**Background**
A builder of gantry loaders and vertical machine-tool axes needs a flange-mounted AC servo motor with a holding brake and an absolute encoder. It buys on yearly contracts from two sources, so each motor must exchange bolt for bolt and plug for plug. An axis must not drop when power fails, nor need homing afterwards.

**Goals**
- 5.5 kW: 35 N m continuous at 1,500 rpm, 87.6 N m for 3 s, top speed 3,000 rpm.
- Hold 72 N m without power, also when worn.
- Absolute position over many turns, 17 bits a turn, for a speed loop of 250 Hz.
- Carry 1,760 N radially at the shaft tip and 590 N axially, with 10,000 h of bearing life at 1,500 rpm.

**Constraints**
- Amplifier: 200 V, three-phase, 42 A, and 110 A for 3 s. It also supplies 90 V DC (down to 90%) for the brake, and 5 V, a 3.6 V battery and one RS-485 pair for the encoder.
- Mounting: 180 mm square flange, four 13.5 mm holes on a 200 mm circle, pilot 114.3 h7 by 3.2 mm high.
- Shaft end: 42 mm by 110 mm, 12 x 8 key, M16 thread in the tip.
- Receptacles: MS3102A 32-17P, 20-29P and 10SL-3P.
- At most 350 mm behind the mounting face and 175 mm from the axis on the connector side, without plugs. Elsewhere it stays within the flange's square.
- At most 42 kg, lifted by hoist.
- Still air to 40 °C, no fan, coolant spray: IP67 with plugs mated, the shaft's passage excepted.
- 3,000 motors a year, at a factory cost of at most €900.
- The maker is a motor works that winds, machines and assembles. Its shrink fits may not exceed 0.1 mm of nominal interference on the diameter.

The designer's answer:

**What the shaft end puts into the motor**

35 N m at 157 rad/s is 5.5 kW. The hard mechanical case is 1,760 N at the tip, 113 mm ahead of the flange. With bearing centres 20 and 198 mm behind the flange, the front one carries 1,760 x 311/178 = 3,075 N and the rear one 1,315 N. The peak of 87.6 N m sizes keys and current. The brake must hold 72 N m with worn linings and weak springs.

**Torque without gears**

A smaller motor with a 2:1 reducer would have to run at 6,000 rpm, and would add backlash to a positioning axis. I drive the shaft directly.

The rotor is 95 mm across and 140 mm long. At 35 N m its surface carries 35/(2π x 0.0475² x 0.14) = 17.6 kPa, moderate for a self-cooled motor. An 80 mm rotor at the same loading needs a stack of 140 x (95/80)² = 197 mm; the body would grow from 311 to 368 mm and break the 350 mm limit.

Eight poles of N35SH magnets face 36 slots. Twelve coils a phase, of twelve turns in four parallel paths, make 36 turns in series. With 0.75 T in the gap I expect about 0.9 N m per ampere. So 42 A gives 38 N m and 110 A gives 99 N m, which leaves something for losses and saturation. At 3,000 rpm the winding induces 0.9 x 314/√3 = 163 V. Sixteen turns a coil would induce 217 V, above the supply. Each coil's wire has two 1.1 mm strands, so four paths give 7.6 mm² and 5.5 A/mm² at rated current.

Both cores are stamped in 0.5 mm electrical steel, 280 sheets each. The stator sheets are welded in rim notches; the rotor sheets lock together in the die.

**An iron stack in an aluminium frame**

Iron for the frame and shields would add about 8 kg to their estimated 4.8 kg, and take a 35 kg motor to 43 kg. Aluminium keeps it under 42 kg. The frame is a length of 6063 extrusion, whose corner channels leave room for the mounting bolts and their wrench.

Aluminium outgrows iron. At 100 °C a 0.1 mm shrink fit on 165 mm opens by a few hundredths, and the shop may not shrink harder. Retaining compound therefore bonds the stack, and an 8 x 7 x 25 key backs it up. At peak torque the key carries 87.6/0.081 = 1,080 N, on flanks 17 mm long and 2.4 mm deep: 26 MPa. A shoulder and a snap ring hold the stack endways.

**Bearings for a load at the tip**

A 6009 (22 kN) at the front would last (22/3.075)³ million turns, about 4,100 h at 1,500 rpm. A 6209 (33.2 kN) lasts about 14,000 h under the radial load alone. With the shaft pointing down, the rotor's weight of about 100 N and the rear spring's 200 N join the 590 N of thrust. Its equivalent load is then 0.56 x 3,075 + 1.8 x 890 = 3,320 N, which leaves about 11,000 h. Its 85 mm ring still fits inside the cover screws' 94 mm circle. Seal cover and retainer clamp that ring, with a picked shim, so thrust goes in at the front both ways.

The 6206 at the rear slides against a wave spring as the shaft grows. It slides in a steel sleeve, which spares the aluminium shield. A 0.8 mm spring would press with 300 N. With the shaft pointing down, that would load the 6209 with 0.56 x 3,075 + 1.75 x 990 = 3,455 N and end its life at about 9,900 h, just short of the 10,000 h. So the spring is 0.7 mm thick, and at the same height presses with 300 x (0.7/0.8)³ = 200 N. Whether the 6206 still runs quietly on the lighter preload has to be tested.

The shaft is C45. Its weakest section in bending, the 42.5 mm circlip groove, sees 1,760 x 123.5 = 217 N m and 29 MPa of nominal bending. A sharp groove may raise that fourfold, to 116 MPa, still well under the 200 MPa or so that C45 bears in rotating bending.

**A brake that closes by itself**

Springs apply the brake and a coil releases it, so a power cut closes it. Each of six springs has a rate of 81,500 x 2.5⁴/(8 x 10.5³ x 4) = 86 N/mm and is pressed 3.9 mm: 335 N, or 2,010 N together. On two faces of 56.5 mm mean radius, at a friction of 0.35, that holds 2,010 x 2 x 0.35 x 0.0565 = 79.5 N m. A single face would need twice the spring force, which this coil could not lift.

The magnet body is a turned ring of mild steel, since it carries the flux. Armature and fixed plate are laser cut and ground. Spacers, picked by length, set a new gap of 0.20 to 0.24 mm.

**An encoder that doesn't feel the motor grow**

The mask stands 0.2 mm from the code disc. If the disc sat on the motor shaft and the mask on the housing, 250 mm of steel beside aluminium, 60 K warmer, would move one against the other by 250 x 11·10⁻⁶ x 60 = 0.17 mm. The encoder therefore has two 6704 bearings of its own. A flat spring ties its base to the housing, soft along the axis and stiff about it. I estimate its twisting resonance at 1,070 Hz, four times the speed loop.

A disc of 1,024 lines, read in 128 steps each, gives 17 bits. Turns are to be counted on the battery, by switches and a counter that the model's board lacks yet. A key fixes the hub's angle, but the mount's screws leave 0.2 mm of play at 42 mm radius, or 0.27°, so the zero within a turn must be stored again after a brake service; the count of turns is lost when the encoder, and with it the battery, is unplugged.

**Water, wires and earth**

All receptacles stand on one side; the frame, 176 mm across, stays within the flange's square. Three O-rings close the spigots and a fourth the seal cover. Gaskets close the box, encoder cover and receptacles, and screws whose holes lead inside get bonded seals.

The 8 mm² phase leads run round the rear coil ends and rise through a grommet, on bends of three diameters. The power box's gaskets lie in rebates, so four long screws clamp frame, box and receptacle on bare metal and earth them.

**Tooling for 3,000 a year**

Shields milled from solid would turn most of a thick block into chips. They are gravity castings in A356, with walls heavy enough for bearings and screws, and only their seats and faces are turned. Seal cover, brake housing, encoder cover and box have thin walls and pockets, and are pressure die cast in A380 with draft and little machining. The extruded frame needs a cheap die and one chucking for its bores. Bearings, seals, magnets, friction disc, receptacles and screws are bought.

**Closing it up, and opening it again**

The wound stator goes into the hot frame, then its key and snap ring. The power receptacle is soldered 30 mm above its box while the frame is still open. The rotor comes in from the front with shield, bearings and cover already on it. Rear shield, brake, encoder and cover follow from behind. Encoder and brake come off from the rear without disturbing the rotor; a new power receptacle means taking the rotor out.

**Check against the brief**

- 3,000 rpm: met by calculation, 163 V induced of 200 V. 35 and 87.6 N m on 42 and 110 A: not shown. Losses and saturation must be taken off the estimated 38 and 99 N m; if too little is left, the stack must grow. Heating in still air at 40 °C, with about 270 W in the copper alone: to be worked out, then tested.
- Holding 72 N m: not shown. With 0.1 mm of wear and springs 5% weak I get 74 N m, but only if friction stays at 0.35 when hot. An axis's sag while the brake closes: to be tested.
- Release at 90% voltage: to be tested. At the worn gap of 0.3 mm I estimate 2,090 N of pull against 2,060 N from the strongest springs. This is the tightest margin in the motor. Before release, a larger coil for stronger springs must be worked out; 39 mm of length are free.
- 17 bits: met, 1,024 x 128 steps. Many turns: open until the board can count them. Suitability for the 250 Hz loop: to be tested.
- Shaft loads and 10,000 h: met by calculation, also with the shaft pointing down: about 11,000 h at the front bearing with both loads at once. The seal's track is not hardened, so it may wear first; it must be hardened to 55 HRC.
- Flange (180 mm, 13.5 mm holes on 200 mm, pilot 114.3 x 3.2 mm), shaft end (42 x 110 mm, 12 x 8 key, M16) and the three receptacles: met as drawn. Encoder supplies and RS-485: open until the board's circuit is drawn.
- 350 mm: met, 311. 175 mm: met, 155 with the dust cap on. Flange square: met.
- 42 kg: about 35 kg by estimate, to be weighed. Two eyebolts take the hoist.
- IP67, shaft passage excepted: to be tested. The lip seal remains the weak point under spray, and needs a second lip if it leaks.
- Shrink limit: met, 0.1 mm nominal.
- 3,000 a year: the dies and castings suit it.
- €900: not shown; parts and hours must be costed before release. Cast shields, an extruded frame and bought standard parts serve it.

There is no thermal switch; overload protection rests on the amplifier's calculation.

design.py (build123d, millimetres) builds the pieces and their assembly, and ends with product, the parts list, where each made piece names the folder of its shop programs. Its other words: bodies: what moves as one, the first standing still; joins: how the copies of a body hold; joints: a tree, each at 0 in the pose drawn; after: joints that move first; stops: copies that meet at the end of a range; springs: their two ends; cables: drawn only; order: each copy with the way it comes from, and how far; show: about six seconds of the product at work; stands: false if it is held, hung or bolted down; mounted: what a wall, door or bench holds; in_place: wound, tied or threaded where it sits; yearly: how many are made in a year; spec: the ratings, loads, sizes and flows of such a product; drives: what moves each axis; tools: tool points with their payload; tolerances: datums, sizes and fits that matter, by piece. Part 1 of 3:

FILE: design.py
"""Flange-mounted AC servo motor, 180 mm frame, 5.5 kW, with holding brake, absolute encoder and oil seal.

Pieces on the motor's axis are built along z, which points from the shaft's tip to the encoder, with +x toward
the connectors. Sizes that end in _AT are stations along that axis, measured from the flange's mounting face.
"""

from math import acos, cos, hypot, pi, radians, sin, tan

from build123d import *


# Shop sizes
PITCH = {3: 0.5, 4: 0.7, 5: 0.8, 6: 1.0, 8: 1.25, 10: 1.5, 16: 2.0}
TAP_DRILL = {3: 2.5, 4: 3.3, 5: 4.2, 6: 5.0, 8: 6.8, 10: 8.5, 16: 14.0}
CLEARANCE = {3: 3.4, 4: 4.5, 5: 5.5, 6: 6.6, 8: 9.0, 10: 11.0}
GRAVITY_STOCK, DIE_STOCK = 1.5, 0.5  # machining stock on gravity and pressure die castings
LEAD = 0.5  # lead-in chamfer of seats and spigots
EDGE, CAST_EDGE = 0.3, 0.5  # chamfers on the cut edges that a hand meets; the larger runs round a cast outline
SPIGOT_PLAY = 0.1  # on the diameter
SHIELD_PLAY = 0.02  # of the two shields in the frame, which centre the rotor in the stator
CONCENTRIC = 0.025  # position of their spigots and seats
CORE_PRESS, SHRINK = 0.06, 0.1  # interference of steel round steel, and of aluminium round steel
SPIGOT_LONG = 7
SPIGOT_LANDS = (1, SPIGOT_LONG - 1)  # where a spigot is gauged, on each side of its groove
CORD, GROOVE_FROM, GROOVE_WIDE, GROOVE_DEEP = 2, 2, 2.8, 1.55  # O-rings and their grooves
O_RING_STRETCH = 3  # each ring is bought so much smaller than its seat, and drawn as fitted
GASKET = 1.0
GASKET_SQUEEZE = 0.15
SQUEEZED = GASKET - GASKET_SQUEEZE
BONDED_SEALS, BONDED_THICK = {3: (3.6, 7.5), 4: (4.9, 8.6), 5: (5.7, 9)}, 1  # under screws whose holes lead inside
CIRCLIPS = {25: dict(groove=23.9, wide=1.3, thick=1.2, back=3, lug=4.4, hole=2),
            45: dict(groove=42.5, wide=1.85, thick=1.75, back=4.7, lug=6.7, hole=2.5)}  # DIN 471

# Flange, to the 180 mm servo mounting: 114.3 h7 pilot, four 13.5 holes on a 200 circle
FLANGE, FLANGE_CORNER = 180, 25
FLANGE_THICK = 18
MOUNT_CIRCLE, MOUNT_HOLE = 200, 13.5
PILOT, PILOT_HIGH = 114.3, 3.2
LAND, RELIEF, RELIEF_DEEP = 124, 155, 1
FRAME_SCREW_CIRCLE, FRAME_SCREW_ANGLE = 183, 30
FRAME_COUNTERBORE, FRAME_COUNTERBORE_DEEP = 17.5, 10.5
COVER_RECESS = 107
FRONT_HUB, SHIELD_HOLLOW, SHIELD_FLOOR_AT = 106, 154, 13.5
SHIELD_RIBS, SHIELD_RIB, SHIELD_RIB_HIGH = 8, 6, 6

# Seal cover: its face lies 1.5 behind the shaft's shoulder, so that a hub on the shoulder runs clear of it
COVER, COVER_AT = 106, -1.5
COVER_THICK = 9.4  # it seats on the shield, metal on metal
COVER_REBATE, COVER_REBATE_DEEP, COVER_CORD = 102.6, 1.15, 1.5  # for its O-ring, outside the screws
COVER_SEAT_AT = COVER_AT + COVER_THICK
COVER_STEP, COVER_STEP_DEEP = 76, 1
POCKET_INNER, POCKET_OUTER, POCKET_DEEP, POCKET_RIB, POCKET_SCREW_RIB = 41.3, 49.5, 4, 9, 16.5
EJECTOR_PAD, EJECTOR_PAD_HIGH, EJECTOR_ANGLE = 5.5, 0.3, 20
COVER_SCREW_CIRCLE, COVER_COUNTERBORE, COVER_COUNTERBORE_DEEP = 94, 10, 7
OIL_SEAL = (45, 62, 7)  # DIN 3760: shaft, bore, width
OIL_SEAL_AT = 0
SEAL_TRACK = 44.85  # within the seal's h11, and so small that the bearing passes over it untouched
SHIM = 0.2  # picked so that the outer ring stands 0.03 to 0.08 proud of the hub, and the retainer clamps it

# Bearings, ISO 15: bore, outside, width
FRONT_BEARING, FRONT_BEARING_AT = (45, 85, 19), 10.5  # 6209
REAR_BEARING, REAR_BEARING_AT = (30, 62, 16), 190  # 6206
BEARING_FIT = 0.014  # k5 on the shaft
RETAINER, RETAINER_BORE, RETAINER_THICK = 104, 76, 5
RETAINER_AT = FRONT_BEARING_AT + FRONT_BEARING[2]
WAVE_SPRING_HIGH, WAVE_SPRING_THICK = 3, 0.7
SLEEVE, SLEEVE_LONG = 74, 19.5

# Shaft end, to ISO 775 with a DIN 6885 B key and an M16 centre hole
SHAFT_END, TIP_AT, SHOULDER_AT = 42, -113, -3
KEY, KEY_AT, KEY_CHAMFER, KEYWAY_DEEP = (12, 8, 90), -111, 0.5, 5
KEY_GRIP = 0.03  # the keyway is P9
TIP_THREAD = 16
TIP_THREAD_DEEP = 32
COLLAR, CORE_SEAT, REAR_COLLAR, NECK, HUB_SEAT, TAIL = 56, 50, 37, 29, 25, 12
CORE_KEYWAY, CORE_KEYWAY_DEEP = 8, 3
TAIL_AT, TAIL_SHOULDER_AT, TAIL_END_AT, TAIL_THREAD_DEEP = 259.5, 270, 287.5, 11
TAIL_KEY, TAIL_KEY_AT, TAIL_KEYWAY_DEEP, TAIL_KEYWAY_TO = (4, 4, 10), 277, 2.5, 7.8  # DIN 6885 A

# Frame
FRAME, FRAME_FLAT, FRAME_END_AT = 176, 114, 206
FRAME_DIAGONAL = 174  # across the corner channels
FLUTE_APART, FLUTE_WIDE, FLUTE_DEEP = 66, 4, 3
FRAME_FRONT_BORE, FRAME_REAR_BORE = 163, 166
FRAME_THREAD_DEEP, REAR_THREAD_DEEP = 25, 19
LEAD_SLOT, LEAD_SLOT_WIDE, LEAD_SLOT_CORNER, LEAD_SLOT_AT = 35, 19, 7, 186.5
GROMMET_WALL, GROMMET_DEEP, GROMMET_GRIP = 1, 4.8, 0.2
BOX_SEAT, BOX_SEAT_CORNER, BOX_SEAT_DEEP = 60.5, 5, 0.5  # milled and left bare for the box and the earth lug
BOX_X = FRAME / 2 - BOX_SEAT_DEEP
EARTH_SCREW, EARTH_THREAD, LUG_ANGLE = (20, 169), 6, 45
# The stator is shrunk in, bonded and keyed. The hot frame goes over a stack that is wetted with retaining compound for 175 C.
# At 100 C the fit alone would open by 0.03; the bond, at 1.2 MPa, keeps it shut for the heat. A shoulder and a snap ring stop it endways.
# The key goes in through the wall under the box, and takes the peak torque's 1080 N on the flanks of 34 sheets, at 27 MPa.
STATOR_KEY, STATOR_KEY_AT, STATOR_KEYWAY_DEEP = (8, 7, 25), 161.5, 2.5  # DIN 6885 A
SNAP_GROOVE, SNAP_GROOVE_WIDE, SNAP_RING_THICK, SNAP_RING_WIDE, SNAP_RING_GAP = 167, 2.7, 2.5, 4, 40  # SB 165
EYE_APART, EYE_AT, EYE_TURNS = 98, 106, (5, 110)  # each ring stops at the angle at which its collar seats
EYE_RING, EYE_WIRE, EYE_HIGH, EYE_COLLAR, EYE_COLLAR_HIGH, EYE_SHANK = 32.6, 6.3, 33.3, 16, 5, 13  # JIS B 1168 M8, its shank cut from 15
LABEL, LABEL_AT = (28, 32, 0.2), 86

# Stator: 36 slots, two-layer lap winding for 8 poles
STATOR, STATOR_BORE, STACK, STACK_AT, SHEET = 165, 96.6, 140, 43, 0.5
SHEETS = round(STACK / SHEET)
SLOTS, SLOT_MOUTH, SLOT_NECK, SLOT_TOP, SLOT_CENTRE, TOOTH = 36, 2.6, 49.3, 50.2, 66, 4.8
NOTCHES, NOTCH, NOTCH_DEEP = 8, 4, 1.5  # on the rim, for the welds
# The liner runs up under the tooth tips, and the U-shaped wedge laps it inside by 3.2 mm.
LINER, LINER_CUFF, WEDGE_CENTRE, WEDGE_TO, WEDGE_THICK = 0.25, 3, 50.4, 53.4, 0.25
COIL_SPAN, COIL_SLANT, COIL_NOSE = 4, 12, 4

# Rotor
POLES, ROTOR_CORE, MAGNET_THICK, MAGNET_ARC, MAGNETS_A_POLE, BAND = 8, 85, 4.5, 38, 4, 0.5
MAGNET_GLUE = 0.05
NIB_WIDE, NIB_HIGH = 4.8, 1.2
INTERLOCK, INTERLOCK_HIGH, INTERLOCK_CIRCLE, INTERLOCK_HOLE = 2.5, 0.3, 60, 3  # half-sheared pegs that lock the sheets to each other in the die
BALANCE_PLATE, BALANCE_THICK = 94, 5

# Rear shield and brake housing
REAR_FLANGE, REAR_THICK, REAR_HUB, REAR_HOLE, REAR_RING_BORE = 175, 9, 84, 33, 157
BRAKE_AT = FRAME_END_AT + REAR_THICK
HOUSING, HOUSING_BORE, HOUSING_END_AT, HOUSING_WALL, HOUSING_PAD_THICK = 168, 160, 266, 4, 6.5
HOUSING_SCREW_ANGLE, HOUSING_LUG, HOUSING_LUG_HIGH = 60, 14, 8
DUST_SEAL, SEAL_BOSS, SEAL_BOSS_HIGH = (15, 24, 5), 30, 2

# Brake: rated to hold 72 N m, by 6 springs of 335 N on two faces. The spacers are picked by length, for a new gap of 0.20 to 0.24.
# The hot coil lifts the springs on 90% of its voltage until the gap has worn to 0.3.
BRAKE, BRAKE_BORE, BRAKE_THICK = 150, 52, 24
COIL_INNER, COIL_OUTER, COIL_DEEP = 78, 118, 15
COIL_SLOT, COIL_SLOT_DEEP = 6, 9.5  # open to the pole face, so that the leads go in with the coil
BRAKE_CIRCLE, SPRINGS, SPRING_ANGLE, BRAKE_SCREW_ANGLE, SPACER_CIRCLE, SPACER_ANGLE = 134, 6, 15, 45, 134, 105
SPRING, SPRING_WIRE, SPRING_COILS, SPRING_FREE, SPRING_POCKET, SPRING_POCKET_DEEP = 13, 2.5, 4, 23.1, 13.5, 19
BRAKE_COUNTERBORE, BRAKE_COUNTERBORE_DEEP, SPACER_THREAD_DEEP = 11, 7.5, 11
BRAKE_GAP, ARMATURE_THICK, DISC_THICK, PLATE_THICK = 0.2, 9.7, 5, 4.7
PLATE, PLATE_BORE, DISC, LINING_BORE, SPACER, SPACER_PLAY = 150, 76, 122, 104, 10, 0.3
SPACER_LONG = BRAKE_GAP + ARMATURE_THICK + DISC_THICK
POLE_FACE_AT = BRAKE_AT + BRAKE_THICK
SPLINE_MODULE, SPLINE_TEETH, SPLINE_BACKLASH, HUB_AT, HUB_LONG = 1.5, 30, 0.1, 228, 28
HUB_KEY, HUB_KEYWAY_DEEP, HUB_KEYWAY_TO = (8, 7, 25), 4, 15.8  # DIN 6885 A

# Encoder: a unit on its own two bearings, keyed to the shaft's tail and tied to the housing by a leaf spring, which takes up the
# motor's tolerances and its growth with heat. A shim, picked to the measured parts, sets the mask's gap within 0.03; the disc is centred
# within 0.005 as it turns in those bearings, before its glue sets; two dowels put the mask on the track.
ENCODER, ENCODER_ROOM, ENCODER_FLOOR, ENCODER_BOSS, ENCODER_BOSS_HIGH = 68, 52, 11.5, 46, 2
ENCODER_BEARING, ENCODER_BEARING_FIT, ENCODER_GLUE = (20, 27, 4), 0.01, 0.02  # 6704, k5 on the hub and bonded in the base
ENCODER_LIP, ENCODER_LIP_THICK, ENCODER_SPACER_LONG, ENCODER_SHIM, ENCODER_SHIM_THICK = 25, 1, 3, 22, 0.3
MOUNT_THICK, MOUNT_PLATE, MOUNT_WINDOW, MOUNT_RING, MOUNT_BORE, MOUNT_TAB = 0.8, 96, 63, 34, 26, 8
MOUNT_LINK, MOUNT_LINKS_APART, MOUNT_SLOT, MOUNT_SLOTS_WIDE, MOUNT_CORNER = 1.2, 54, 36, (2, 4.5), 0.5
MOUNT_POST, MOUNT_POST_HIGH, HOUSING_FIELD = 7, 4.2, 96  # the housing's end stays as cast round its two posts
MOUNT_SCREW_CIRCLE, MOUNT_THREAD_DEEP, ENCODER_SCREW_CIRCLE = 37, 6.5, 84
BOARD_SCREW_CIRCLE, BOARD_SCREW_ANGLE, BOARD_THREAD_DEEP = 60, 60, 7
DOWEL, DOWEL_LONG, DOWEL_DEEP, DOWEL_ANGLE, DOWEL_DRILL, DOWEL_GRIP, DOWEL_PLAY = 3, 8, 6, 150, 2.8, 0.02, 0.05
TRACK_RADIUS, LAMP_ANGLE, LAMP_SEAT, LAMP_HIGH, LAMP_PIN, LAMP_PINS_APART = 19, 90, 8, 5, 4, 2.5
LAMP_HOLE, LAMP_WIRE_HOLE, LAMP_PAD_RADIUS = 4, 5, 29.5
CODE_DISC, CODE_DISC_BORE, CODE_DISC_THICK, CODE_GAP = 48, 20, 1, 0.2
SENSOR, SENSOR_THICK, MASK = 9, 3.2, (5, 4, 0.4)
ENCODER_HUB_FLANGE, ENCODER_HUB_FLANGE_THICK, TURN_MAGNET_THICK, TURN_SWITCH_RADIUS = 26, 1.7, 2, 12
HUB_WASHER = (4.3, 15, 4)  # it bridges the hub's bore, and is not magnetic
BOARD_THICK, BOARD_HOLE, SOCKET_X, SOCKET_WAYS = 1.6, 17, 20, 7
ENCODER_AT = HOUSING_END_AT + MOUNT_POST_HIGH + MOUNT_THICK
ENCODER_BEARINGS_AT = [ENCODER_AT + ENCODER_LIP_THICK + k * (ENCODER_BEARING[2] + ENCODER_SPACER_LONG) for k in range(2)]
ENCODER_SHIM_AT = ENCODER_BEARINGS_AT[1] + ENCODER_BEARING[2]
CODE_DISC_AT = ENCODER_SHIM_AT + ENCODER_SHIM_THICK + ENCODER_HUB_FLANGE_THICK
ENCODER_HUB_END_AT = TAIL_END_AT + 1
BOARD_AT = CODE_DISC_AT + CODE_DISC_THICK + CODE_GAP + MASK[2] + SENSOR_THICK
ENCODER_HIGH = BOARD_AT - ENCODER_AT
CAP, CAP_WALL, CAP_END_AT, CAP_BOSS, CAP_PAD_THICK = 108, 2.5, 311, 43, 5  # encoder cover
CAP_SCREW_CIRCLE, CAP_LUG, CAP_LUG_HIGH = 120, 11, 5
CAP_AT = HOUSING_END_AT + SQUEEZED

# Connector box. Its gaskets lie in rebates, so that its four screws clamp frame, box and receptacle together on bare metal, which earths them.
BOX_AT, BOX_FOOT, BOX_FOOT_HIGH, BOX_LOW, BOX_TOP, BOX_HIGH, BOX_CORNER = 174, 59.5, 4.8, 58.5, 55, 34, 4
BOX_WALL, BOX_ROOF, BOX_POST, BOX_REBATE = 2.8, 3.2, 10, 2.2
BOX_GASKET, BOX_REBATE_DEEP = 1.5, 1.15

# Receptacles to MIL-DTL-5015, MS3102A: flange, its thickness, hole pitch, screw, thread, its reach, barrel, panel hole
POWER = dict(flange=57.15, thick=3.2, pitch=44.45, screw=4, thread=50.8, reach=25.3, barrel=47.6, hole=48.5)
SIGNAL = dict(flange=38.1, thick=3.2, pitch=29.36, screw=3, thread=31.75, reach=19, barrel=28.6, hole=29.5)
HOLDING = dict(flange=25.4, thick=2.5, pitch=18.26, screw=3, thread=15.9, reach=14.3, barrel=15.9, hole=17)
POWER_PIN_PITCH, BARREL_LONG, CUP_LONG = 18, 7, 6
SIGNAL_AT, SIGNAL_PAD = 290, 65
HOLDING_AT, HOLDING_PAD, HOLDING_BOSS = 232, 90.5, 26.5
DUST_CAP, DUST_CAP_LONG, DUST_CAP_TOP, DUST_CAP_ROUNDS = 53, 28, 155, (1.5, 7)
DUST_CAP_STRETCH = 0.022  # of the diameter

AXIS_HEIGHT = FLANGE / 2


def ring_of(circle, count, first):
    """Points evenly round a circle of that diameter, the first at that angle."""
    turns = [radians(first + k * 360 / count) for k in range(count)]
    return [(circle / 2 * cos(t), circle / 2 * sin(t)) for t in turns]


def square_of(pitch):
    return [(a * pitch / 2, b * pitch / 2) for a, b in ((1, 1), (-1, 1), (-1, -1), (1, -1))]


INTERLOCKS = ring_of(INTERLOCK_CIRCLE, 4, 45)
MOUNT_HOLES = ring_of(MOUNT_CIRCLE, 4, 45)
FRAME_SCREWS = ring_of(FRAME_SCREW_CIRCLE, 4, FRAME_SCREW_ANGLE)
COVER_SCREWS = ring_of(COVER_SCREW_CIRCLE, 4, 45)
HOUSING_SCREWS = ring_of(FRAME_SCREW_CIRCLE, 4, HOUSING_SCREW_ANGLE)
SPRING_SEATS = ring_of(BRAKE_CIRCLE, SPRINGS, SPRING_ANGLE)
BRAKE_SCREWS = ring_of(BRAKE_CIRCLE, 3, BRAKE_SCREW_ANGLE)
SPACERS = ring_of(SPACER_CIRCLE, 3, SPACER_ANGLE)
ENCODER_SCREWS = ring_of(ENCODER_SCREW_CIRCLE, 2, 90)
MOUNT_SCREWS = ring_of(MOUNT_SCREW_CIRCLE, 2, 0)
DOWELS = ring_of(BOARD_SCREW_CIRCLE, 2, DOWEL_ANGLE)
BOARD_SCREWS = ring_of(BOARD_SCREW_CIRCLE, 3, BOARD_SCREW_ANGLE)
CAP_SCREWS = ring_of(CAP_SCREW_CIRCLE, 4, 45)
LAMP = ring_of(2 * TRACK_RADIUS, 1, LAMP_ANGLE)[0]
LAMP_PADS = ring_of(2 * LAMP_PAD_RADIUS, 1, LAMP_ANGLE)[0]


def outline(points, plane=Plane.XY):
    """A closed sketch through points; a third number rounds that corner."""
    with BuildSketch(plane) as sketch:
        with BuildLine():
            Polyline([p[:2] for p in points], close=True)
        make_face()
        for x, y, *radius in points:
            if radius:
                fillet(sketch.vertices().sort_by_distance((x, y, 0))[0], radius[0])
    return sketch.sketch


def section(*points):
    """A half section (radius, z) to revolve about the axis."""
    return outline(points, Plane.XZ)


def band(bore, outside, low, high):
    """The half section of a plain ring."""
    return section((bore / 2, low), (outside / 2, low), (outside / 2, high), (bore / 2, high))


def drill_depth(size, deep):
    """How deep the drill's full diameter goes under a blind thread."""
    return deep + 2.5 * PITCH[size]


def tapped_hole(size, deep, mouth=0):
    """A blind tapped hole from z = 0 downward: thread, drilled run-out and the point of a 140 degree drill."""
    r, core, drilled = size / 2, TAP_DRILL[size] / 2, drill_depth(size, deep)
    top = [(r + mouth, 0), (r, -mouth)] if mouth else [(r, 0)]
    with BuildPart() as hole:
        revolve(section((0, 0), *top, (r, -deep), (core, -deep), (core, -drilled), (0, -drilled - core * tan(radians(20)))))
    return hole.part


def spigot_path(diameter, root, way, play=SHIELD_PLAY):
    """(radius, z) along a spigot from its root to its end, with the O-ring's groove and a lead-in."""
    r, floor = (diameter - play) / 2, diameter / 2 - GROOVE_DEEP
    steps = [(r, 0), (r, GROOVE_FROM), (floor, GROOVE_FROM), (floor, GROOVE_FROM + GROOVE_WIDE),
             (r, GROOVE_FROM + GROOVE_WIDE), (r, SPIGOT_LONG - LEAD), (r - LEAD, SPIGOT_LONG)]
    return [(radius, root + way * z) for radius, z in steps]


def facing(x, y, z, way):
    """A place whose z axis points out of a face."""
    return Plane((x, y, z), z_dir=way).location


def rim_at(piece, z):
    """The outline of a piece's widest flat face at that level."""
    faces = piece.faces().filter_by(Plane.XY).filter_by_position(Axis.Z, z - 0.01, z + 0.01)
    return max(faces, key=lambda face: face.bounding_box().size.X).outer_wire()


# Front end

def front_shield_casting():
    s, hub_end, spigot_end = GRAVITY_STOCK, RETAINER_AT + GRAVITY_STOCK, FLANGE_THICK + SPIGOT_LONG + GRAVITY_STOCK
    bore, recess, spigot = FRONT_BEARING[1] / 2 - s, COVER_RECESS / 2 - s, FRAME_FRONT_BORE / 2 + s
    with BuildPart() as casting:
        with BuildSketch(Plane.XY.offset(-s)):
            RectangleRounded(FLANGE, FLANGE, FLANGE_CORNER)
        extrude(amount=FLANGE_THICK + 2 * s, taper=1.5)
        revolve(band(0, 2 * spigot + 6, -s, spigot_end), mode=Mode.SUBTRACT)
        revolve(section(
            (bore, hub_end), (bore - 0.9, COVER_SEAT_AT - s), (recess - 0.4, COVER_SEAT_AT - s, 1.5), (recess, -PILOT_HIGH - s),
            (PILOT / 2 + s, -PILOT_HIGH - s), (PILOT / 2 + s + 0.3, -s, 1.5),
            (LAND / 2 - s, -s), (LAND / 2 + RELIEF_DEEP, RELIEF_DEEP), (RELIEF / 2 - RELIEF_DEEP, RELIEF_DEEP), (RELIEF / 2 + s, -s),
            (spigot + 3, -s), (spigot + 3, FLANGE_THICK + s), (spigot + 0.3, FLANGE_THICK + s, 2), (spigot, spigot_end),
            (SHIELD_HOLLOW / 2, spigot_end), (SHIELD_HOLLOW / 2 - 0.8, SHIELD_FLOOR_AT, 3),
            (FRONT_HUB / 2 + 0.9, SHIELD_FLOOR_AT, 3), (FRONT_HUB / 2, hub_end)))
        with BuildSketch(Plane.XY.offset(SHIELD_FLOOR_AT - 1)):
            with PolarLocations((FRONT_HUB + SHIELD_HOLLOW) / 4, SHIELD_RIBS):
                Rectangle((SHIELD_HOLLOW - FRONT_HUB) / 2 + 4, SHIELD_RIB)
        extrude(amount=SHIELD_RIB_HIGH + 1, taper=5)
        fillet(casting.edges(Select.NEW), 1.5)
    return casting.part


def make_front_shield():
    bore, recess, pilot = FRONT_BEARING[1] / 2, COVER_RECESS / 2, PILOT / 2 - 0.005
    spigot_end = FLANGE_THICK + SPIGOT_LONG
    with BuildPart() as shield:
        add(front_shield_casting())
        # Face, pilot, cover recess and bearing bore; then the back, with its spigot and hub.
        revolve(section(
            (FLANGE, 0), (pilot, 0), (pilot, LEAD - PILOT_HIGH), (pilot - LEAD, -PILOT_HIGH), (recess + EDGE, -PILOT_HIGH),
            (recess, EDGE - PILOT_HIGH), (recess, COVER_SEAT_AT), (bore + LEAD, COVER_SEAT_AT), (bore, COVER_SEAT_AT + LEAD),
            (bore, RETAINER_AT - LEAD), (bore + LEAD, RETAINER_AT), (LAND / 2, RETAINER_AT), (LAND / 2, spigot_end),
            *spigot_path(FRAME_FRONT_BORE, FLANGE_THICK, 1)[::-1], (FLANGE, FLANGE_THICK)), mode=Mode.INTERSECT)
        for z, way in ((0, -1), (FLANGE_THICK, 1)):
            chamfer(rim_at(shield, z).edges(), CAST_EDGE)
            with Locations(*[facing(x, y, z, (0, 0, way)) for x, y in MOUNT_HOLES]):
                CounterSinkHole(MOUNT_HOLE / 2, MOUNT_HOLE / 2 + EDGE, counter_sink_angle=90)
        with Locations(*COVER_SCREWS):
            Hole(CLEARANCE[5] / 2)
        with Locations(*[facing(x, y, 0, (0, 0, -1)) for x, y in FRAME_SCREWS]):
            CounterBoreHole(CLEARANCE[10] / 2, FRAME_COUNTERBORE / 2, FRAME_COUNTERBORE_DEEP)
            CounterSinkHole(CLEARANCE[10] / 2, FRAME_COUNTERBORE / 2 + EDGE, counter_sink_angle=90)
    return shield.part


COVER_LONG = FRONT_BEARING_AT - SHIM - COVER_AT
SEAL_SEAT = OIL_SEAL_AT + OIL_SEAL[2] - COVER_AT
SEAL_LIP_BORE, SEAL_LIP_THICK = 58, 1.5


def seal_cover_casting():
    s, seal, spigot = DIE_STOCK, OIL_SEAL[1] / 2, FRONT_BEARING[1] / 2
    lip_end, back = SEAL_SEAT + SEAL_LIP_THICK, COVER_THICK + DIE_STOCK
    with BuildPart() as casting:
        revolve(section(
            (seal - s, COVER_STEP_DEEP), (COVER_STEP / 2 - 0.2, COVER_STEP_DEEP), (COVER_STEP / 2, 0), (COVER / 2 + s - 0.2, 0),
            (COVER / 2 + s, back), (spigot + s + 0.2, back, 0.8), (spigot + s, COVER_LONG + s), (RETAINER_BORE / 2 + 0.8, COVER_LONG + s),
            (RETAINER_BORE / 2 + 0.3, 4.5, 1), (seal + 3.5, 4.5, 1), (seal + 3.1, lip_end), (SEAL_LIP_BORE / 2 - 0.2, lip_end),
            (SEAL_LIP_BORE / 2, SEAL_SEAT - s), (seal - s - 0.4, SEAL_SEAT - s, 0.8)))
        with BuildSketch() as pockets:
            Circle(POCKET_OUTER)
            Circle(POCKET_INNER, mode=Mode.SUBTRACT)
            with PolarLocations(0, 2, 0, 180):
                Rectangle(COVER, POCKET_RIB, mode=Mode.SUBTRACT)
            with PolarLocations(0, 2, 45, 180):
                Rectangle(COVER, POCKET_SCREW_RIB, mode=Mode.SUBTRACT)
            fillet(pockets.vertices(), 1.5)
        extrude(amount=POCKET_DEEP, taper=5, mode=Mode.SUBTRACT)
        fillet(casting.edges().filter_by_position(Axis.Z, POCKET_DEEP - 0.01, POCKET_DEEP + 0.01), 0.7)
        with Locations((0, 0, POCKET_DEEP - EJECTOR_PAD_HIGH)):
            for first in (EJECTOR_ANGLE, -EJECTOR_ANGLE):
                with PolarLocations((POCKET_INNER + POCKET_OUTER) / 2, 4, first):
                    Cone(EJECTOR_PAD / 2 - EJECTOR_PAD_HIGH, EJECTOR_PAD / 2, EJECTOR_PAD_HIGH, align=None)
        with Locations(*COVER_SCREWS):
            Cone(COVER_COUNTERBORE / 2, COVER_COUNTERBORE / 2 - 0.4, COVER_COUNTERBORE_DEEP, align=None, mode=Mode.SUBTRACT)
            Cone(CLEARANCE[5] / 2 + 0.6, CLEARANCE[5] / 2, back, align=None, mode=Mode.SUBTRACT)
    return casting.part


def make_seal_cover():
    seal, spigot = OIL_SEAL[1] / 2, (FRONT_BEARING[1] - SPIGOT_PLAY) / 2
    with BuildPart() as cover:
        add(seal_cover_casting())
        revolve(section((COVER, 0), (COVER / 2, 0), (COVER / 2, COVER_THICK), (spigot, COVER_THICK), (spigot, COVER_LONG - LEAD),
                        (spigot - LEAD, COVER_LONG), (0, COVER_LONG), (0, 20), (COVER, 20)), mode=Mode.SUBTRACT)
        revolve(band(COVER_REBATE, COVER, COVER_THICK - COVER_REBATE_DEEP, COVER_THICK), mode=Mode.SUBTRACT)
        revolve(section((0, 0), (seal + LEAD + COVER_STEP_DEEP, 0), (seal, COVER_STEP_DEEP + LEAD), (seal, SEAL_SEAT), (0, SEAL_SEAT)),
                mode=Mode.SUBTRACT)
    return cover.part


def make_bearing_retainer():
    with BuildPart() as retainer:
        with BuildSketch():
            Circle(RETAINER / 2)
            Circle(RETAINER_BORE / 2, mode=Mode.SUBTRACT)
        extrude(amount=RETAINER_THICK)
        with Locations(*COVER_SCREWS):
            Hole(5 / 2)
    return retainer.part


# Shaft and rotor

CORE_FROM, CORE_TO = STACK_AT - BALANCE_THICK, STACK_AT + STACK + BALANCE_THICK + LEAD
FRONT_CLIP, HUB_CLIP = CIRCLIPS[FRONT_BEARING[0]], CIRCLIPS[HUB_SEAT]
FRONT_GROOVE = (FRONT_BEARING_AT - FRONT_CLIP["wide"], FRONT_BEARING_AT)
HUB_GROOVE = (HUB_AT + HUB_LONG, HUB_AT + HUB_LONG + HUB_CLIP["wide"])
HUB_KEY_AT = HUB_AT + HUB_LONG / 2
# The shaft's steps from the tip: diameter, from, to, lead-in at the free end
SHAFT_STEPS = [
    (SHAFT_END - 0.01, TIP_AT, SHOULDER_AT, 1),
    (SEAL_TRACK, SHOULDER_AT, sum(FRONT_GROOVE) / 2, LEAD),
    (FRONT_BEARING[0] + BEARING_FIT, sum(FRONT_GROOVE) / 2, RETAINER_AT, 0),
    (COLLAR, RETAINER_AT, CORE_FROM, LEAD),
    (CORE_SEAT + CORE_PRESS, CORE_FROM, CORE_TO, LEAD),
    (REAR_COLLAR, CORE_TO, REAR_BEARING_AT, LEAD),
    (REAR_BEARING[0] + BEARING_FIT, REAR_BEARING_AT, REAR_BEARING_AT + REAR_BEARING[2] + LEAD, LEAD),
    (NECK, REAR_BEARING_AT + REAR_BEARING[2] + LEAD, HUB_AT, 0),
    (HUB_SEAT - 0.02, HUB_AT, TAIL_AT, LEAD),
    (DUST_SEAL[0] - 0.02, TAIL_AT, TAIL_SHOULDER_AT, LEAD),
    (TAIL - 0.02, TAIL_SHOULDER_AT, TAIL_END_AT, LEAD),
]
FRONT_STEPS = 4  # those that rise from the tip; the others rise from the tail


def shaft_path(steps, way):
    """(radius, z) along steps that rise from one end of the shaft; way is +1 from the tip and -1 from the tail."""
    points = []
    for diameter, low, high, lead in steps:
        start, end, r = *(low, high)[::way], diameter / 2
        points += [(r - lead, start), (r, start + way * lead), (r, end)] if lead else [(r, start), (r, end)]
    return [p for k, p in enumerate(points) if not k or hypot(p[0] - points[k - 1][0], p[1] - points[k - 1][1]) > 0.02]


def make_shaft():
    front, rear = shaft_path(SHAFT_STEPS[:FRONT_STEPS], 1), shaft_path(SHAFT_STEPS[FRONT_STEPS:][::-1], -1)
    with BuildPart() as shaft:
        revolve(section((0, TIP_AT), *front, *rear[::-1], (0, TAIL_END_AT)))
        for clip, groove in ((FRONT_CLIP, FRONT_GROOVE), (HUB_CLIP, HUB_GROOVE)):
            revolve(band(clip["groove"], COLLAR, *groove), mode=Mode.SUBTRACT)
        # Keyways: the output key's is open at the tip, the core's toward the rear.
        for floor, wide, low, high in shaft_keyways():
            with BuildSketch(Plane.YZ.offset(floor)):
                with Locations((0, (low + high) / 2)):
                    SlotCenterToCenter(high - low, wide, rotation=90)
            extrude(amount=10, mode=Mode.SUBTRACT)
        with Locations(facing(0, 0, TIP_AT, (0, 0, -1))):
            add(tapped_hole(TIP_THREAD, TIP_THREAD_DEEP, LEAD), mode=Mode.SUBTRACT)
        with Locations((0, 0, TAIL_END_AT)):
            add(tapped_hole(4, TAIL_THREAD_DEEP, LEAD), mode=Mode.SUBTRACT)
    return shaft.part


def shaft_keyways():
    """Floor, width, and the centres of the two round ends."""
    closed = [(seat / 2 - deep, wide, at - (long - wide) / 2, at + (long - wide) / 2) for seat, deep, (wide, _, long), at in (
        (HUB_SEAT, HUB_KEYWAY_DEEP, HUB_KEY, HUB_KEY_AT), (TAIL, TAIL_KEYWAY_DEEP, TAIL_KEY, TAIL_KEY_AT))]
    return [(SHAFT_END / 2 - KEYWAY_DEEP, KEY[0] - KEY_GRIP, TIP_AT, KEY_AT + KEY[2]),
            (CORE_SEAT / 2 - CORE_KEYWAY_DEEP, CORE_KEYWAY, STACK_AT - 0.5, CORE_TO), *closed]


def make_key():
    with BuildPart() as key:
        Box(KEY[2], KEY[0], KEY[1], align=(Align.MIN, Align.CENTER, Align.MIN))
        chamfer(key.faces().sort_by(Axis.Z)[-1].edges(), KEY_CHAMFER)
    return key.part


def rotor_bore():
    """The rotor sheet's hole, with the tongue that keys it to the shaft."""
    with BuildSketch() as hole:
        Circle(CORE_SEAT / 2)
        with Locations((CORE_SEAT / 2, 0)):
            RectangleRounded(2 * CORE_KEYWAY_DEEP - 0.6, CORE_KEYWAY - 0.06, 0.5, mode=Mode.SUBTRACT)
    return hole.sketch


def rotor_outline():
    """The nibs on the rim space the magnets."""
    with BuildSketch() as sheet:
        Circle(ROTOR_CORE / 2)
        with PolarLocations(ROTOR_CORE / 2, POLES, 180 / POLES):
            RectangleRounded(2 * NIB_HIGH, NIB_WIDE, 0.5)
        add(rotor_bore(), mode=Mode.SUBTRACT)
    return sheet.sketch


def make_rotor_lamination():
    """Each peg sits in the pit of the next sheet."""
    with BuildPart() as lamination:
        extrude(rotor_outline(), amount=SHEET, dir=(0, 0, 1))
        for z, mode in ((SHEET, Mode.ADD), (0, Mode.SUBTRACT)):
            with BuildSketch(Plane.XY.offset(z)):
                with Locations(*INTERLOCKS):
                    Circle(INTERLOCK / 2)
            extrude(amount=INTERLOCK_HIGH, mode=mode)
    return lamination.part


def make_rotor_end_lamination():
    """Its holes clear the last sheet's pegs, so that the stacks part in the die and the core ends flat."""
    with BuildPart() as lamination:
        extrude(rotor_outline(), amount=SHEET, dir=(0, 0, 1))
        with Locations(*INTERLOCKS):
            Hole(INTERLOCK_HOLE / 2)
    return lamination.part


def plain_ring(bore, outside, long, lead=LEAD):
    """A turned ring with all four edges chamfered."""
    with BuildPart() as ring:
        revolve(band(bore, outside, 0, long))
        chamfer(ring.edges().filter_by(GeomType.CIRCLE), lead)
    return ring.part


BALANCE_BORE = CORE_SEAT + CORE_PRESS - SHRINK


def make_balance_plate():
    return plain_ring(BALANCE_BORE, BALANCE_PLATE, BALANCE_THICK)


MAGNET_LONG = STACK / MAGNETS_A_POLE
MAGNET_OUTSIDE = ROTOR_CORE + 2 * MAGNET_THICK


def make_magnet():
    with BuildPart() as magnet:
        revolve(band(ROTOR_CORE + 2 * MAGNET_GLUE, MAGNET_OUTSIDE, 0, MAGNET_LONG), revolution_arc=MAGNET_ARC)
    return magnet.part


def make_magnet_band():
    with BuildPart() as tape:
        revolve(band(MAGNET_OUTSIDE + 0.04, MAGNET_OUTSIDE + 2 * BAND, 0, STACK))
    return tape.part


# Frame and stator

def frame_corner(across, inset=0):
    """One corner channel, from the +x flat to the +y flat; it leaves room for a mounting bolt and its key."""
    flat, edge = across / 2, FRAME_FLAT / 2 - inset
    foot = (FRAME_DIAGONAL / 2 - inset) * 2 ** 0.5 - edge
    return [(flat, edge, 2), (foot, edge, 6), (edge, foot, 6), (edge, flat, 2)]


def four_times(points):
    return [(x * c - y * s, x * s + y * c, *r) for c, s in ((1, 0), (0, 1), (-1, 0), (0, -1)) for x, y, *r in points]


def frame_outline():
    flat, half = FRAME / 2, FLUTE_WIDE / 2
    flutes = [p for y in (-FLUTE_APART / 2, FLUTE_APART / 2) for p in (
        (flat, y - half, 0.5), (flat - FLUTE_DEEP, y - half, 1.5), (flat - FLUTE_DEEP, y + half, 1.5), (flat, y + half, 0.5))]
    return outline(four_times(flutes + frame_corner(FRAME)))


FRAME_LONG = FRAME_END_AT - FLANGE_THICK
STACK_FROM = STACK_AT - FLANGE_THICK
STACK_GROOVE = (STACK_FROM + STACK, STACK_FROM + STACK + SNAP_GROOVE_WIDE)
FRAME_LEAD = (0.6, 1.5)  # the O-rings' lead-in: radius, length
BOX_SCREWS = [(y, BOX_AT + z) for y, z in square_of(POWER["pitch"])]
EYES = [(-EYE_APART / 2, EYE_AT), (EYE_APART / 2, EYE_AT)]


def frame_bore():
    """(radius, z) from the rear mouth: spigot seat, stator seat with its shoulder, front spigot seat."""
    rear, stator, front, top = FRAME_REAR_BORE / 2, (STATOR - SHRINK) / 2, FRAME_FRONT_BORE / 2, STACK_FROM + STACK
    return [(rear + FRAME_LEAD[0], FRAME_LONG), (rear, FRAME_LONG - FRAME_LEAD[1]), (rear, top + 8), (stator, top + 6),
            (stator, STACK_FROM), (front, STACK_FROM), (front, FRAME_LEAD[1]), (front + FRAME_LEAD[0], 0)]


def make_frame():
    with BuildPart() as frame:
        extrude(frame_outline(), amount=FRAME_LONG, dir=(0, 0, 1))
        for z in (0, FRAME_LONG):
            chamfer(rim_at(frame, z).edges(), EDGE)
        revolve(section((0, FRAME_LONG), *frame_bore(), (0, 0)), mode=Mode.SUBTRACT)
        revolve(band(0, SNAP_GROOVE, *STACK_GROOVE), mode=Mode.SUBTRACT)
        with Locations(*[facing(x, y, 0, (0, 0, -1)) for x, y in FRAME_SCREWS]):
            add(tapped_hole(10, FRAME_THREAD_DEEP), mode=Mode.SUBTRACT)
        with Locations(*[(x, y, FRAME_LONG) for x, y in FRAME_SCREWS]):
            add(tapped_hole(8, REAR_THREAD_DEEP), mode=Mode.SUBTRACT)
        with Locations(*[facing(FRAME / 2, y, z - FLANGE_THICK, (1, 0, 0)) for y, z in EYES]):
            add(tapped_hole(8, EYE_SHANK + 1), mode=Mode.SUBTRACT)
        with BuildSketch(Plane.YZ.offset(FRAME / 2)):
            with Locations((0, BOX_AT - FLANGE_THICK)):
                RectangleRounded(BOX_SEAT, BOX_SEAT, BOX_SEAT_CORNER)
        extrude(amount=-BOX_SEAT_DEEP, mode=Mode.SUBTRACT)
        with BuildSketch(Plane.YZ.offset(BOX_X)):
            with Locations((0, LEAD_SLOT_AT - FLANGE_THICK)):
                RectangleRounded(LEAD_SLOT, LEAD_SLOT_WIDE, LEAD_SLOT_CORNER)
            with Locations((0, STATOR_KEY_AT - FLANGE_THICK)):
                SlotOverall(STATOR_KEY[2], STATOR_KEY[0], rotation=90)
            for points, size in ((BOX_SCREWS, POWER["screw"]), ([EARTH_SCREW], EARTH_THREAD)):
                with Locations(*[(y, z - FLANGE_THICK) for y, z in points]):
                    Circle(size / 2)
        extrude(amount=-15, mode=Mode.SUBTRACT)
    return frame.part


HALF_PITCH = pi / SLOTS


def slot_half_width(x, inset=0):
    return x * tan(HALF_PITCH) - (TOOTH / 2 + inset) / cos(HALF_PITCH)


def slot_round(centre, inset=0):
    """The radius of the circle about that centre which touches both teeth."""
    return centre * sin(HALF_PITCH) - TOOTH / 2 - inset


def slot_room(start, inset=0, centre=SLOT_CENTRE):
    """The room between two parallel-sided teeth, from the radius start to a round end about centre."""
    r = slot_round(centre, inset)
    side = (centre - r * sin(HALF_PITCH), r * cos(HALF_PITCH))
    with BuildSketch() as room:
        with BuildLine():
            Polyline(side, (start, slot_half_width(start, inset)), (start, -slot_half_width(start, inset)), (side[0], -side[1]))
            ThreePointArc((side[0], -side[1]), (centre + (r if centre > start else -r), 0), side)
        make_face()
    return room.sketch


def stator_slot():
    mouth, top, inside = SLOT_MOUTH / 2, slot_half_width(SLOT_TOP), STATOR_BORE / 2 - 1
    with BuildSketch() as slot:
        add(slot_room(SLOT_TOP))
        Polygon((inside, -mouth), (SLOT_NECK, -mouth), (SLOT_TOP, -top), (SLOT_TOP, top), (SLOT_NECK, mouth), (inside, mouth), align=None)
    return slot.sketch


def stator_notches():
    """The keyway and the grooves for the welds, in the sheet's rim."""
    with BuildSketch() as notches:
        with Locations((STATOR / 2 - STATOR_KEYWAY_DEEP, 0)):
            Rectangle(STATOR_KEYWAY_DEEP + 0.5, STATOR_KEY[0], align=(Align.MIN, Align.CENTER))
        with PolarLocations(STATOR / 2 - NOTCH_DEEP, NOTCHES, 180 / NOTCHES):
            RectangleRounded(NOTCH_DEEP + 1, NOTCH, 0.5, align=(Align.MIN, Align.CENTER))
    return notches.sketch


def make_stator_lamination():
    with BuildPart() as lamination:
        with BuildSketch():
            Circle(STATOR / 2)
            Circle(STATOR_BORE / 2, mode=Mode.SUBTRACT)
            slot = stator_slot()
            with PolarLocations(0, SLOTS):
                add(slot, mode=Mode.SUBTRACT)
            add(stator_notches(), mode=Mode.SUBTRACT)
        extrude(amount=SHEET)
    return lamination.part


LINER_LONG = STACK + 2 * LINER_CUFF
LINER_PLAY = 0.12  # stacking allowance of the sheets, which the varnish fills
FILM_PLAY = 0.02  # between liner, wedge and coil
WEDGE_INSET = LINER_PLAY + LINER + FILM_PLAY


def make_slot_liner():
    with BuildPart() as liner:
        with BuildSketch():
            add(slot_room(SLOT_TOP, LINER_PLAY))
            add(slot_room(SLOT_TOP - 1, LINER_PLAY + LINER), mode=Mode.SUBTRACT)
        extrude(amount=LINER_LONG)
    return liner.part


def make_slot_wedge():
    with BuildPart() as wedge:
        with BuildSketch():
            add(slot_room(WEDGE_TO, WEDGE_INSET, WEDGE_CENTRE))
            add(slot_room(WEDGE_TO + 1, WEDGE_INSET + WEDGE_THICK, WEDGE_CENTRE), mode=Mode.SUBTRACT)
        extrude(amount=LINER_LONG)
    return wedge.part


COIL_LAYERS = ((WEDGE_CENTRE, 60), (60.4, SLOT_CENTRE, 68.4))  # radii of the two coil sides in a slot
KNUCKLE_LAYERS = (58, 64.5)  # where they leave the slot, pressed back to let the wedges pass
NOSE_LAYERS, NOSE_DEEP = (61, 70), 7  # where they meet at the coil's end
JUMPER_BORE, JUMPER, JUMPER_WIDE = 143, 152, 6  # the laced bundle of coil links and star point


def coil_side(radii):
    """(radius, half width) along a coil side, which lies against the liner, and between the wedge's legs near the bore."""
    edge = [(r, slot_half_width(r, WEDGE_INSET) if r <= SLOT_CENTRE else 1.6) for r in radii]
    if radii[0] > WEDGE_TO:
        return edge
    step, lapped = WEDGE_TO + 0.1, WEDGE_INSET + WEDGE_THICK + FILM_PLAY
    return [*((r, slot_half_width(r, inset)) for r, inset in ((radii[0], lapped), (step, lapped), (step, WEDGE_INSET))), *edge[1:]]


def lap_coil():
    """One diamond coil: a side near the bore, a side in the slot bottom four slots on, and a nose at each end."""
    straight, swing = LINER_LONG / 2 + 0.5, COIL_SPAN * 180 / SLOTS
    knee = straight + COIL_SLANT
    with BuildPart() as coil:
        for radii, middle, nose, turn in zip(COIL_LAYERS, KNUCKLE_LAYERS, NOSE_LAYERS, (-swing, swing)):
            edge = coil_side(radii)
            side = outline([(r, -w) for r, w in edge] + edge[::-1], Plane.XY.rotated((0, 0, turn)))
            extrude(side, amount=straight, both=True)
            for way in (1, -1):
                with BuildSketch(Plane.XY.offset(way * straight)):
                    with Locations(Location((*ring_of(2 * middle, 1, turn)[0], 0), (0, 0, turn / 2))):
                        Rectangle(NOSE_DEEP + 0.6, middle / 12)
                with BuildSketch(Plane.XY.offset(way * knee)):
                    with Locations(Location((nose, 0, 0), (0, 0, turn / 2))):
                        Rectangle(NOSE_DEEP, nose / 8)
                loft(ruled=True)
        for way in (1, -1):
            with BuildSketch(Plane.XY.offset(way * knee)):
                with Locations((sum(NOSE_LAYERS) / 2, 0)):
                    Rectangle(NOSE_LAYERS[1] - NOSE_LAYERS[0] + NOSE_DEEP + 1, 9)
            extrude(amount=way * COIL_NOSE, taper=25)
    return coil.part


def make_winding():
    coil, knee = lap_coil(), LINER_LONG / 2 + COIL_SLANT
    with BuildPart() as winding:
        with PolarLocations(0, SLOTS):
            add(coil)
        revolve(section((JUMPER_BORE / 2, knee + 1), (JUMPER_BORE / 2 + 2.6, knee + 1), (JUMPER_BORE / 2 + 2.6, knee - JUMPER_WIDE),
                        (JUMPER / 2, knee - JUMPER_WIDE), (JUMPER / 2, knee + 2), (JUMPER_BORE / 2, knee + 2)))
    return winding.part


# Rear shield and brake

SLEEVE_FLOOR = REAR_BEARING_AT + REAR_BEARING[2] + WAVE_SPRING_HIGH - FRAME_END_AT
REAR_HUB_END = SLEEVE_FLOOR - SLEEVE_LONG


def rear_shield_casting():
    s, front, back = GRAVITY_STOCK, -SPIGOT_LONG - GRAVITY_STOCK, REAR_THICK + SPIGOT_LONG + GRAVITY_STOCK
    inner, outer, hole = FRAME_REAR_BORE / 2 + s, HOUSING_BORE / 2 + s, REAR_HOLE / 2 - s
    with BuildPart() as casting:
        edge = four_times(frame_corner(REAR_FLANGE, 0.5))
        small = [(x * 0.99, y * 0.99, r) for x, y, r in edge]
        loft([outline(edge, Plane.XY.offset(-s)).face(), outline(small, Plane.XY.offset(REAR_THICK + s)).face()], ruled=True)
        revolve(band(0, 2 * inner + 1, front, back), mode=Mode.SUBTRACT)
        revolve(section(
            (hole, SLEEVE_FLOOR - s), (SLEEVE / 2 - s - 0.9, SLEEVE_FLOOR - s, 2), (SLEEVE / 2 - s, REAR_HUB_END - s),
            (REAR_HUB / 2, REAR_HUB_END - s), (REAR_HUB / 2 + 0.9, 0, 3), (REAR_RING_BORE / 2 - 0.4, 0, 2), (REAR_RING_BORE / 2, front),
            (inner, front), (inner + 0.3, -s, 1.2), (inner + 1.8, -s), (inner + 1.8, REAR_THICK + s), (outer + 0.3, REAR_THICK + s, 2), (outer, back),
            (BRAKE / 2 - s, back), (BRAKE / 2 - s - 0.4, REAR_THICK + s, 2), (hole + 0.5, REAR_THICK + s)))
    return casting.part


def make_rear_shield():
    sleeve, brake, hole, back = SLEEVE / 2, BRAKE / 2, REAR_HOLE / 2, REAR_THICK + SPIGOT_LONG
    with BuildPart() as shield:
        add(rear_shield_casting())
        revolve(section(
            (FLANGE, 0), *spigot_path(FRAME_REAR_BORE, 0, -1), (LAND / 2, -SPIGOT_LONG), (LAND / 2, REAR_HUB_END),
            (sleeve + LEAD, REAR_HUB_END), (sleeve, REAR_HUB_END + LEAD), (sleeve, SLEEVE_FLOOR), (hole, SLEEVE_FLOOR),
            (hole, REAR_THICK), (brake, REAR_THICK), (brake, back - LEAD), (brake + LEAD, back),
            *spigot_path(HOUSING_BORE, REAR_THICK, 1, SPIGOT_PLAY)[::-1], (FLANGE, REAR_THICK)), mode=Mode.INTERSECT)
        chamfer(rim_at(shield, REAR_THICK).edges(), CAST_EDGE)  # the other rim lies within the frame's end face
        for points, diameter in ((FRAME_SCREWS, CLEARANCE[8]), (HOUSING_SCREWS, 6), (BRAKE_SCREWS, 6)):
            with Locations(*points):
                Hole(diameter / 2)
    return shield.part

SLEEVE_BORE = REAR_BEARING[1] + 0.01  # G6, so that the outer ring slides; the bore is sized last, ground after the sleeve is shrunk in


def make_bearing_sleeve():
    return plain_ring(SLEEVE_BORE, SLEEVE + SHRINK, SLEEVE_LONG)


def make_brake_body():
    with BuildPart() as body:
        add(plain_ring(BRAKE_BORE, BRAKE - SPIGOT_PLAY, BRAKE_THICK))
        revolve(band(COIL_INNER, COIL_OUTER, BRAKE_THICK - COIL_DEEP, BRAKE_THICK), mode=Mode.SUBTRACT)
        with Locations((0, 0, BRAKE_THICK)):
            with Locations(*SPRING_SEATS):
                Hole(SPRING_POCKET / 2, SPRING_POCKET_DEEP)
            with Locations(*BRAKE_SCREWS):
                CounterBoreHole(CLEARANCE[6] / 2, BRAKE_COUNTERBORE / 2, BRAKE_COUNTERBORE_DEEP)
            with Locations(*SPACERS):
                add(tapped_hole(5, SPACER_THREAD_DEEP), mode=Mode.SUBTRACT)
        with Locations(((COIL_INNER + COIL_OUTER) / 4, 0, BRAKE_THICK)):
            Box(BRAKE / 2, COIL_SLOT, COIL_SLOT_DEEP, align=(Align.MIN, Align.CENTER, Align.MAX), mode=Mode.SUBTRACT)
    return body.part


def make_brake_coil():
    with BuildPart() as coil:
        revolve(band(COIL_INNER + 0.4, COIL_OUTER - 0.4, 0, COIL_DEEP - 1))
    return coil.part


SPRING_FITTED = SPRING_POCKET_DEEP + BRAKE_GAP


def make_brake_spring():
    with BuildPart() as spring:
        revolve(band(SPRING - 2 * SPRING_WIRE, SPRING, 0, SPRING_FITTED))
    return spring.part


ARMATURE = BRAKE - 1


def make_armature():
    with BuildPart() as armature:
        with BuildSketch():
            Circle(ARMATURE / 2)
            Circle(BRAKE_BORE / 2, mode=Mode.SUBTRACT)
            with PolarLocations(SPACER_CIRCLE / 2 + SPACER, len(SPACERS), SPACER_ANGLE):
                SlotCenterToCenter(2 * SPACER, SPACER + SPACER_PLAY, mode=Mode.SUBTRACT)
        extrude(amount=ARMATURE_THICK)
    return armature.part


COUNTERSINK = 11.2  # ISO 10642 M5


def make_brake_plate():
    with BuildPart() as plate:
        with BuildSketch():
            Circle(PLATE / 2)
            Circle(PLATE_BORE / 2, mode=Mode.SUBTRACT)
        extrude(amount=PLATE_THICK)
        with Locations(*[(x, y, PLATE_THICK) for x, y in SPACERS]):
            CounterSinkHole(CLEARANCE[5] / 2, COUNTERSINK / 2, counter_sink_angle=90)
    return plate.part


def make_brake_spacer():
    with BuildPart() as spacer:
        revolve(band(CLEARANCE[5], SPACER, 0, SPACER_LONG))
        chamfer(spacer.edges().filter_by(GeomType.CIRCLE).group_by(SortBy.RADIUS)[-1], 0.3)
    return spacer.part


def spline(thicker, addendum, dedendum):
    """Involute teeth of 20 degrees; one stands on +x."""
    pitch = SPLINE_MODULE * SPLINE_TEETH / 2
    base, tip, root = pitch * cos(radians(20)), pitch + addendum * SPLINE_MODULE, pitch - dedendum * SPLINE_MODULE
    involute = lambda r: tan(acos(min(base / r, 1))) - acos(min(base / r, 1))
    half = lambda r: (pi * SPLINE_MODULE / 2 + thicker) / (2 * pitch) + involute(pitch) - involute(r)
    with BuildSketch() as teeth:
        with BuildLine():
            for k in range(SPLINE_TEETH):
                at = lambda r, side, n=k: (r * cos(2 * pi * n / SPLINE_TEETH + side * half(r)), r * sin(2 * pi * n / SPLINE_TEETH + side * half(r)))
                ThreePointArc(at(root, -1), at(pitch, -1), at(tip, -1))
                ThreePointArc(at(tip, -1), at(tip, 0), at(tip, 1))
                ThreePointArc(at(tip, 1), at(pitch, 1), at(root, 1))
                ThreePointArc(at(root, 1), at(root, 0, k + 0.5), at(root, -1, k + 1))
        make_face()
    return teeth.sketch


HUB_TIP = SPLINE_MODULE * (SPLINE_TEETH + 2)


def make_brake_hub():
    with BuildPart() as hub:
        extrude(spline(-SPLINE_BACKLASH, 1, 1.25), amount=HUB_LONG)
        add(plain_ring(HUB_SEAT, HUB_TIP + 0.02, HUB_LONG), mode=Mode.INTERSECT)
        Box(HUB_KEYWAY_TO, HUB_KEY[0], HUB_LONG, align=(Align.MIN, Align.CENTER, Align.MIN), mode=Mode.SUBTRACT)
    return hub.part


def make_friction_disc():
    with BuildPart() as disc:
        bore, lining, rim = HUB_SEAT / 2, LINING_BORE / 2, DISC / 2
        revolve(section((bore, 0.5), (lining, 0.5), (lining, 0), (rim, 0), (rim, DISC_THICK), (lining, DISC_THICK),
                        (lining, DISC_THICK - 0.5), (bore, DISC_THICK - 0.5)))
        extrude(spline(SPLINE_BACKLASH, 1.2, 0.9), amount=DISC_THICK, mode=Mode.SUBTRACT)
    return disc.part


HOUSING_LONG = HOUSING_END_AT - BRAKE_AT
HOUSING_SEAT_LONG = SPIGOT_LONG + 1
POST_TOP = HOUSING_LONG + MOUNT_POST_HIGH
DUST_SEAL_SEAT = HOUSING_LONG + SEAL_BOSS_HIGH - DUST_SEAL[2]
HOLDING_SCREWS = [(y, HOLDING_AT + z) for y, z in square_of(HOLDING["pitch"])]
HOLDING_THREAD_DEEP, SHAFT_HOLE = 5.5, DUST_SEAL[0] + 4


def holding_core():
    """The side core that forms the brake receptacle's hole and the pilots of its four screws."""
    start, pad = HOUSING_BORE / 2 - 4, HOLDING_PAD + 1.5
    with BuildPart() as core:
        with Locations(facing(start, 0, HOLDING_AT - BRAKE_AT, (1, 0, 0))):
            Cone(HOLDING["hole"] / 2 - 0.2, HOLDING["hole"] / 2 + 0.6, pad - start, align=None)
        with Locations(*[facing(pad - 7.5, y, z - BRAKE_AT, (1, 0, 0)) for y, z in HOLDING_SCREWS]):
            Cone(0.9, 1.2, 7.5, align=None)
    return core.part


def holding_pocket():
    """Cores out the foot of the receptacle's boss."""
    with BuildPart() as pocket:
        with BuildSketch(Plane.XY.offset(-DIE_STOCK)):
            with Locations(((HOUSING_BORE / 2 + HOLDING_PAD) / 2 + 0.3, 0)):
                SlotOverall(HOLDING_BOSS - 5, 5, rotation=90)
        extrude(amount=5, taper=6)
    return pocket.part


def brake_housing_room():
    """What the die's core leaves free inside the housing."""
    s, ceiling, bore = DIE_STOCK, HOUSING_LONG - HOUSING_WALL, HOUSING_BORE / 2 - DIE_STOCK
    with BuildPart() as room:
        revolve(section((0, -s), (bore, -s), (bore - 1.3, ceiling, 2), (SEAL_BOSS / 2 + 1, ceiling),
                        (SEAL_BOSS / 2, ceiling - 1), (0, ceiling - 1)))
        with Locations(*[(x, y, HOUSING_LONG - HOUSING_PAD_THICK) for x, y in CAP_SCREWS]):
            Cone(4, 5.5, HOUSING_PAD_THICK - HOUSING_WALL + 0.5, align=None, mode=Mode.SUBTRACT)
    return room.part


def brake_housing_casting():
    s, end, outside = DIE_STOCK, HOUSING_LONG + DIE_STOCK, HOUSING / 2
    top, seal, field = HOUSING_LONG + SEAL_BOSS_HIGH, DUST_SEAL[1] / 2 - DIE_STOCK, HOUSING_FIELD / 2
    with BuildPart() as casting:
        revolve(section((0, -s), (outside, -s), (outside - 1.3, end, 5), (field + 1, end), (field, HOUSING_LONG),
                        (SEAL_BOSS / 2 + 0.2, HOUSING_LONG, 0.6), (SEAL_BOSS / 2, top, 0.6), (0, top)))
        with Locations(*[(x, y, HOUSING_LONG) for x, y in ENCODER_SCREWS]):
            Cone(MOUNT_POST / 2 + 0.4, MOUNT_POST / 2, MOUNT_POST_HIGH + s, align=None)
        fillet(casting.edges(Select.LAST).group_by(Axis.Z)[0], 0.8)
        with BuildSketch(Plane.XY.offset(-s)):
            with PolarLocations(FRAME_SCREW_CIRCLE / 2 - 5, 4, HOUSING_SCREW_ANGLE):
                SlotCenterToCenter(10, HOUSING_LUG)
        extrude(amount=HOUSING_LUG_HIGH + s, taper=2)
        with BuildSketch(Plane.XY.offset(-s)):
            with Locations((HOLDING_PAD + 1.2 - 10, 0)):
                RectangleRounded(20, HOLDING_BOSS + 1.5, 2)
        extrude(amount=HOLDING_AT - BRAKE_AT + HOLDING_BOSS / 2 + s, taper=1.5)
        add(brake_housing_room(), mode=Mode.SUBTRACT)
        revolve(section((0, top), (seal, top), (seal - 0.4, DUST_SEAL_SEAT + s), (SHAFT_HOLE / 2 + 0.2, DUST_SEAL_SEAT + s),
                        (SHAFT_HOLE / 2, DUST_SEAL_SEAT - 2), (0, DUST_SEAL_SEAT - 2)), mode=Mode.SUBTRACT)
        add(holding_core(), mode=Mode.SUBTRACT)
        add(holding_pocket(), mode=Mode.SUBTRACT)
        with Locations(*[(x, y, -s) for x, y in HOUSING_SCREWS]):
            Cone(CLEARANCE[6] / 2, CLEARANCE[6] / 2 + 0.4, HOUSING_LUG_HIGH + s, align=None, mode=Mode.SUBTRACT)
    return casting.part
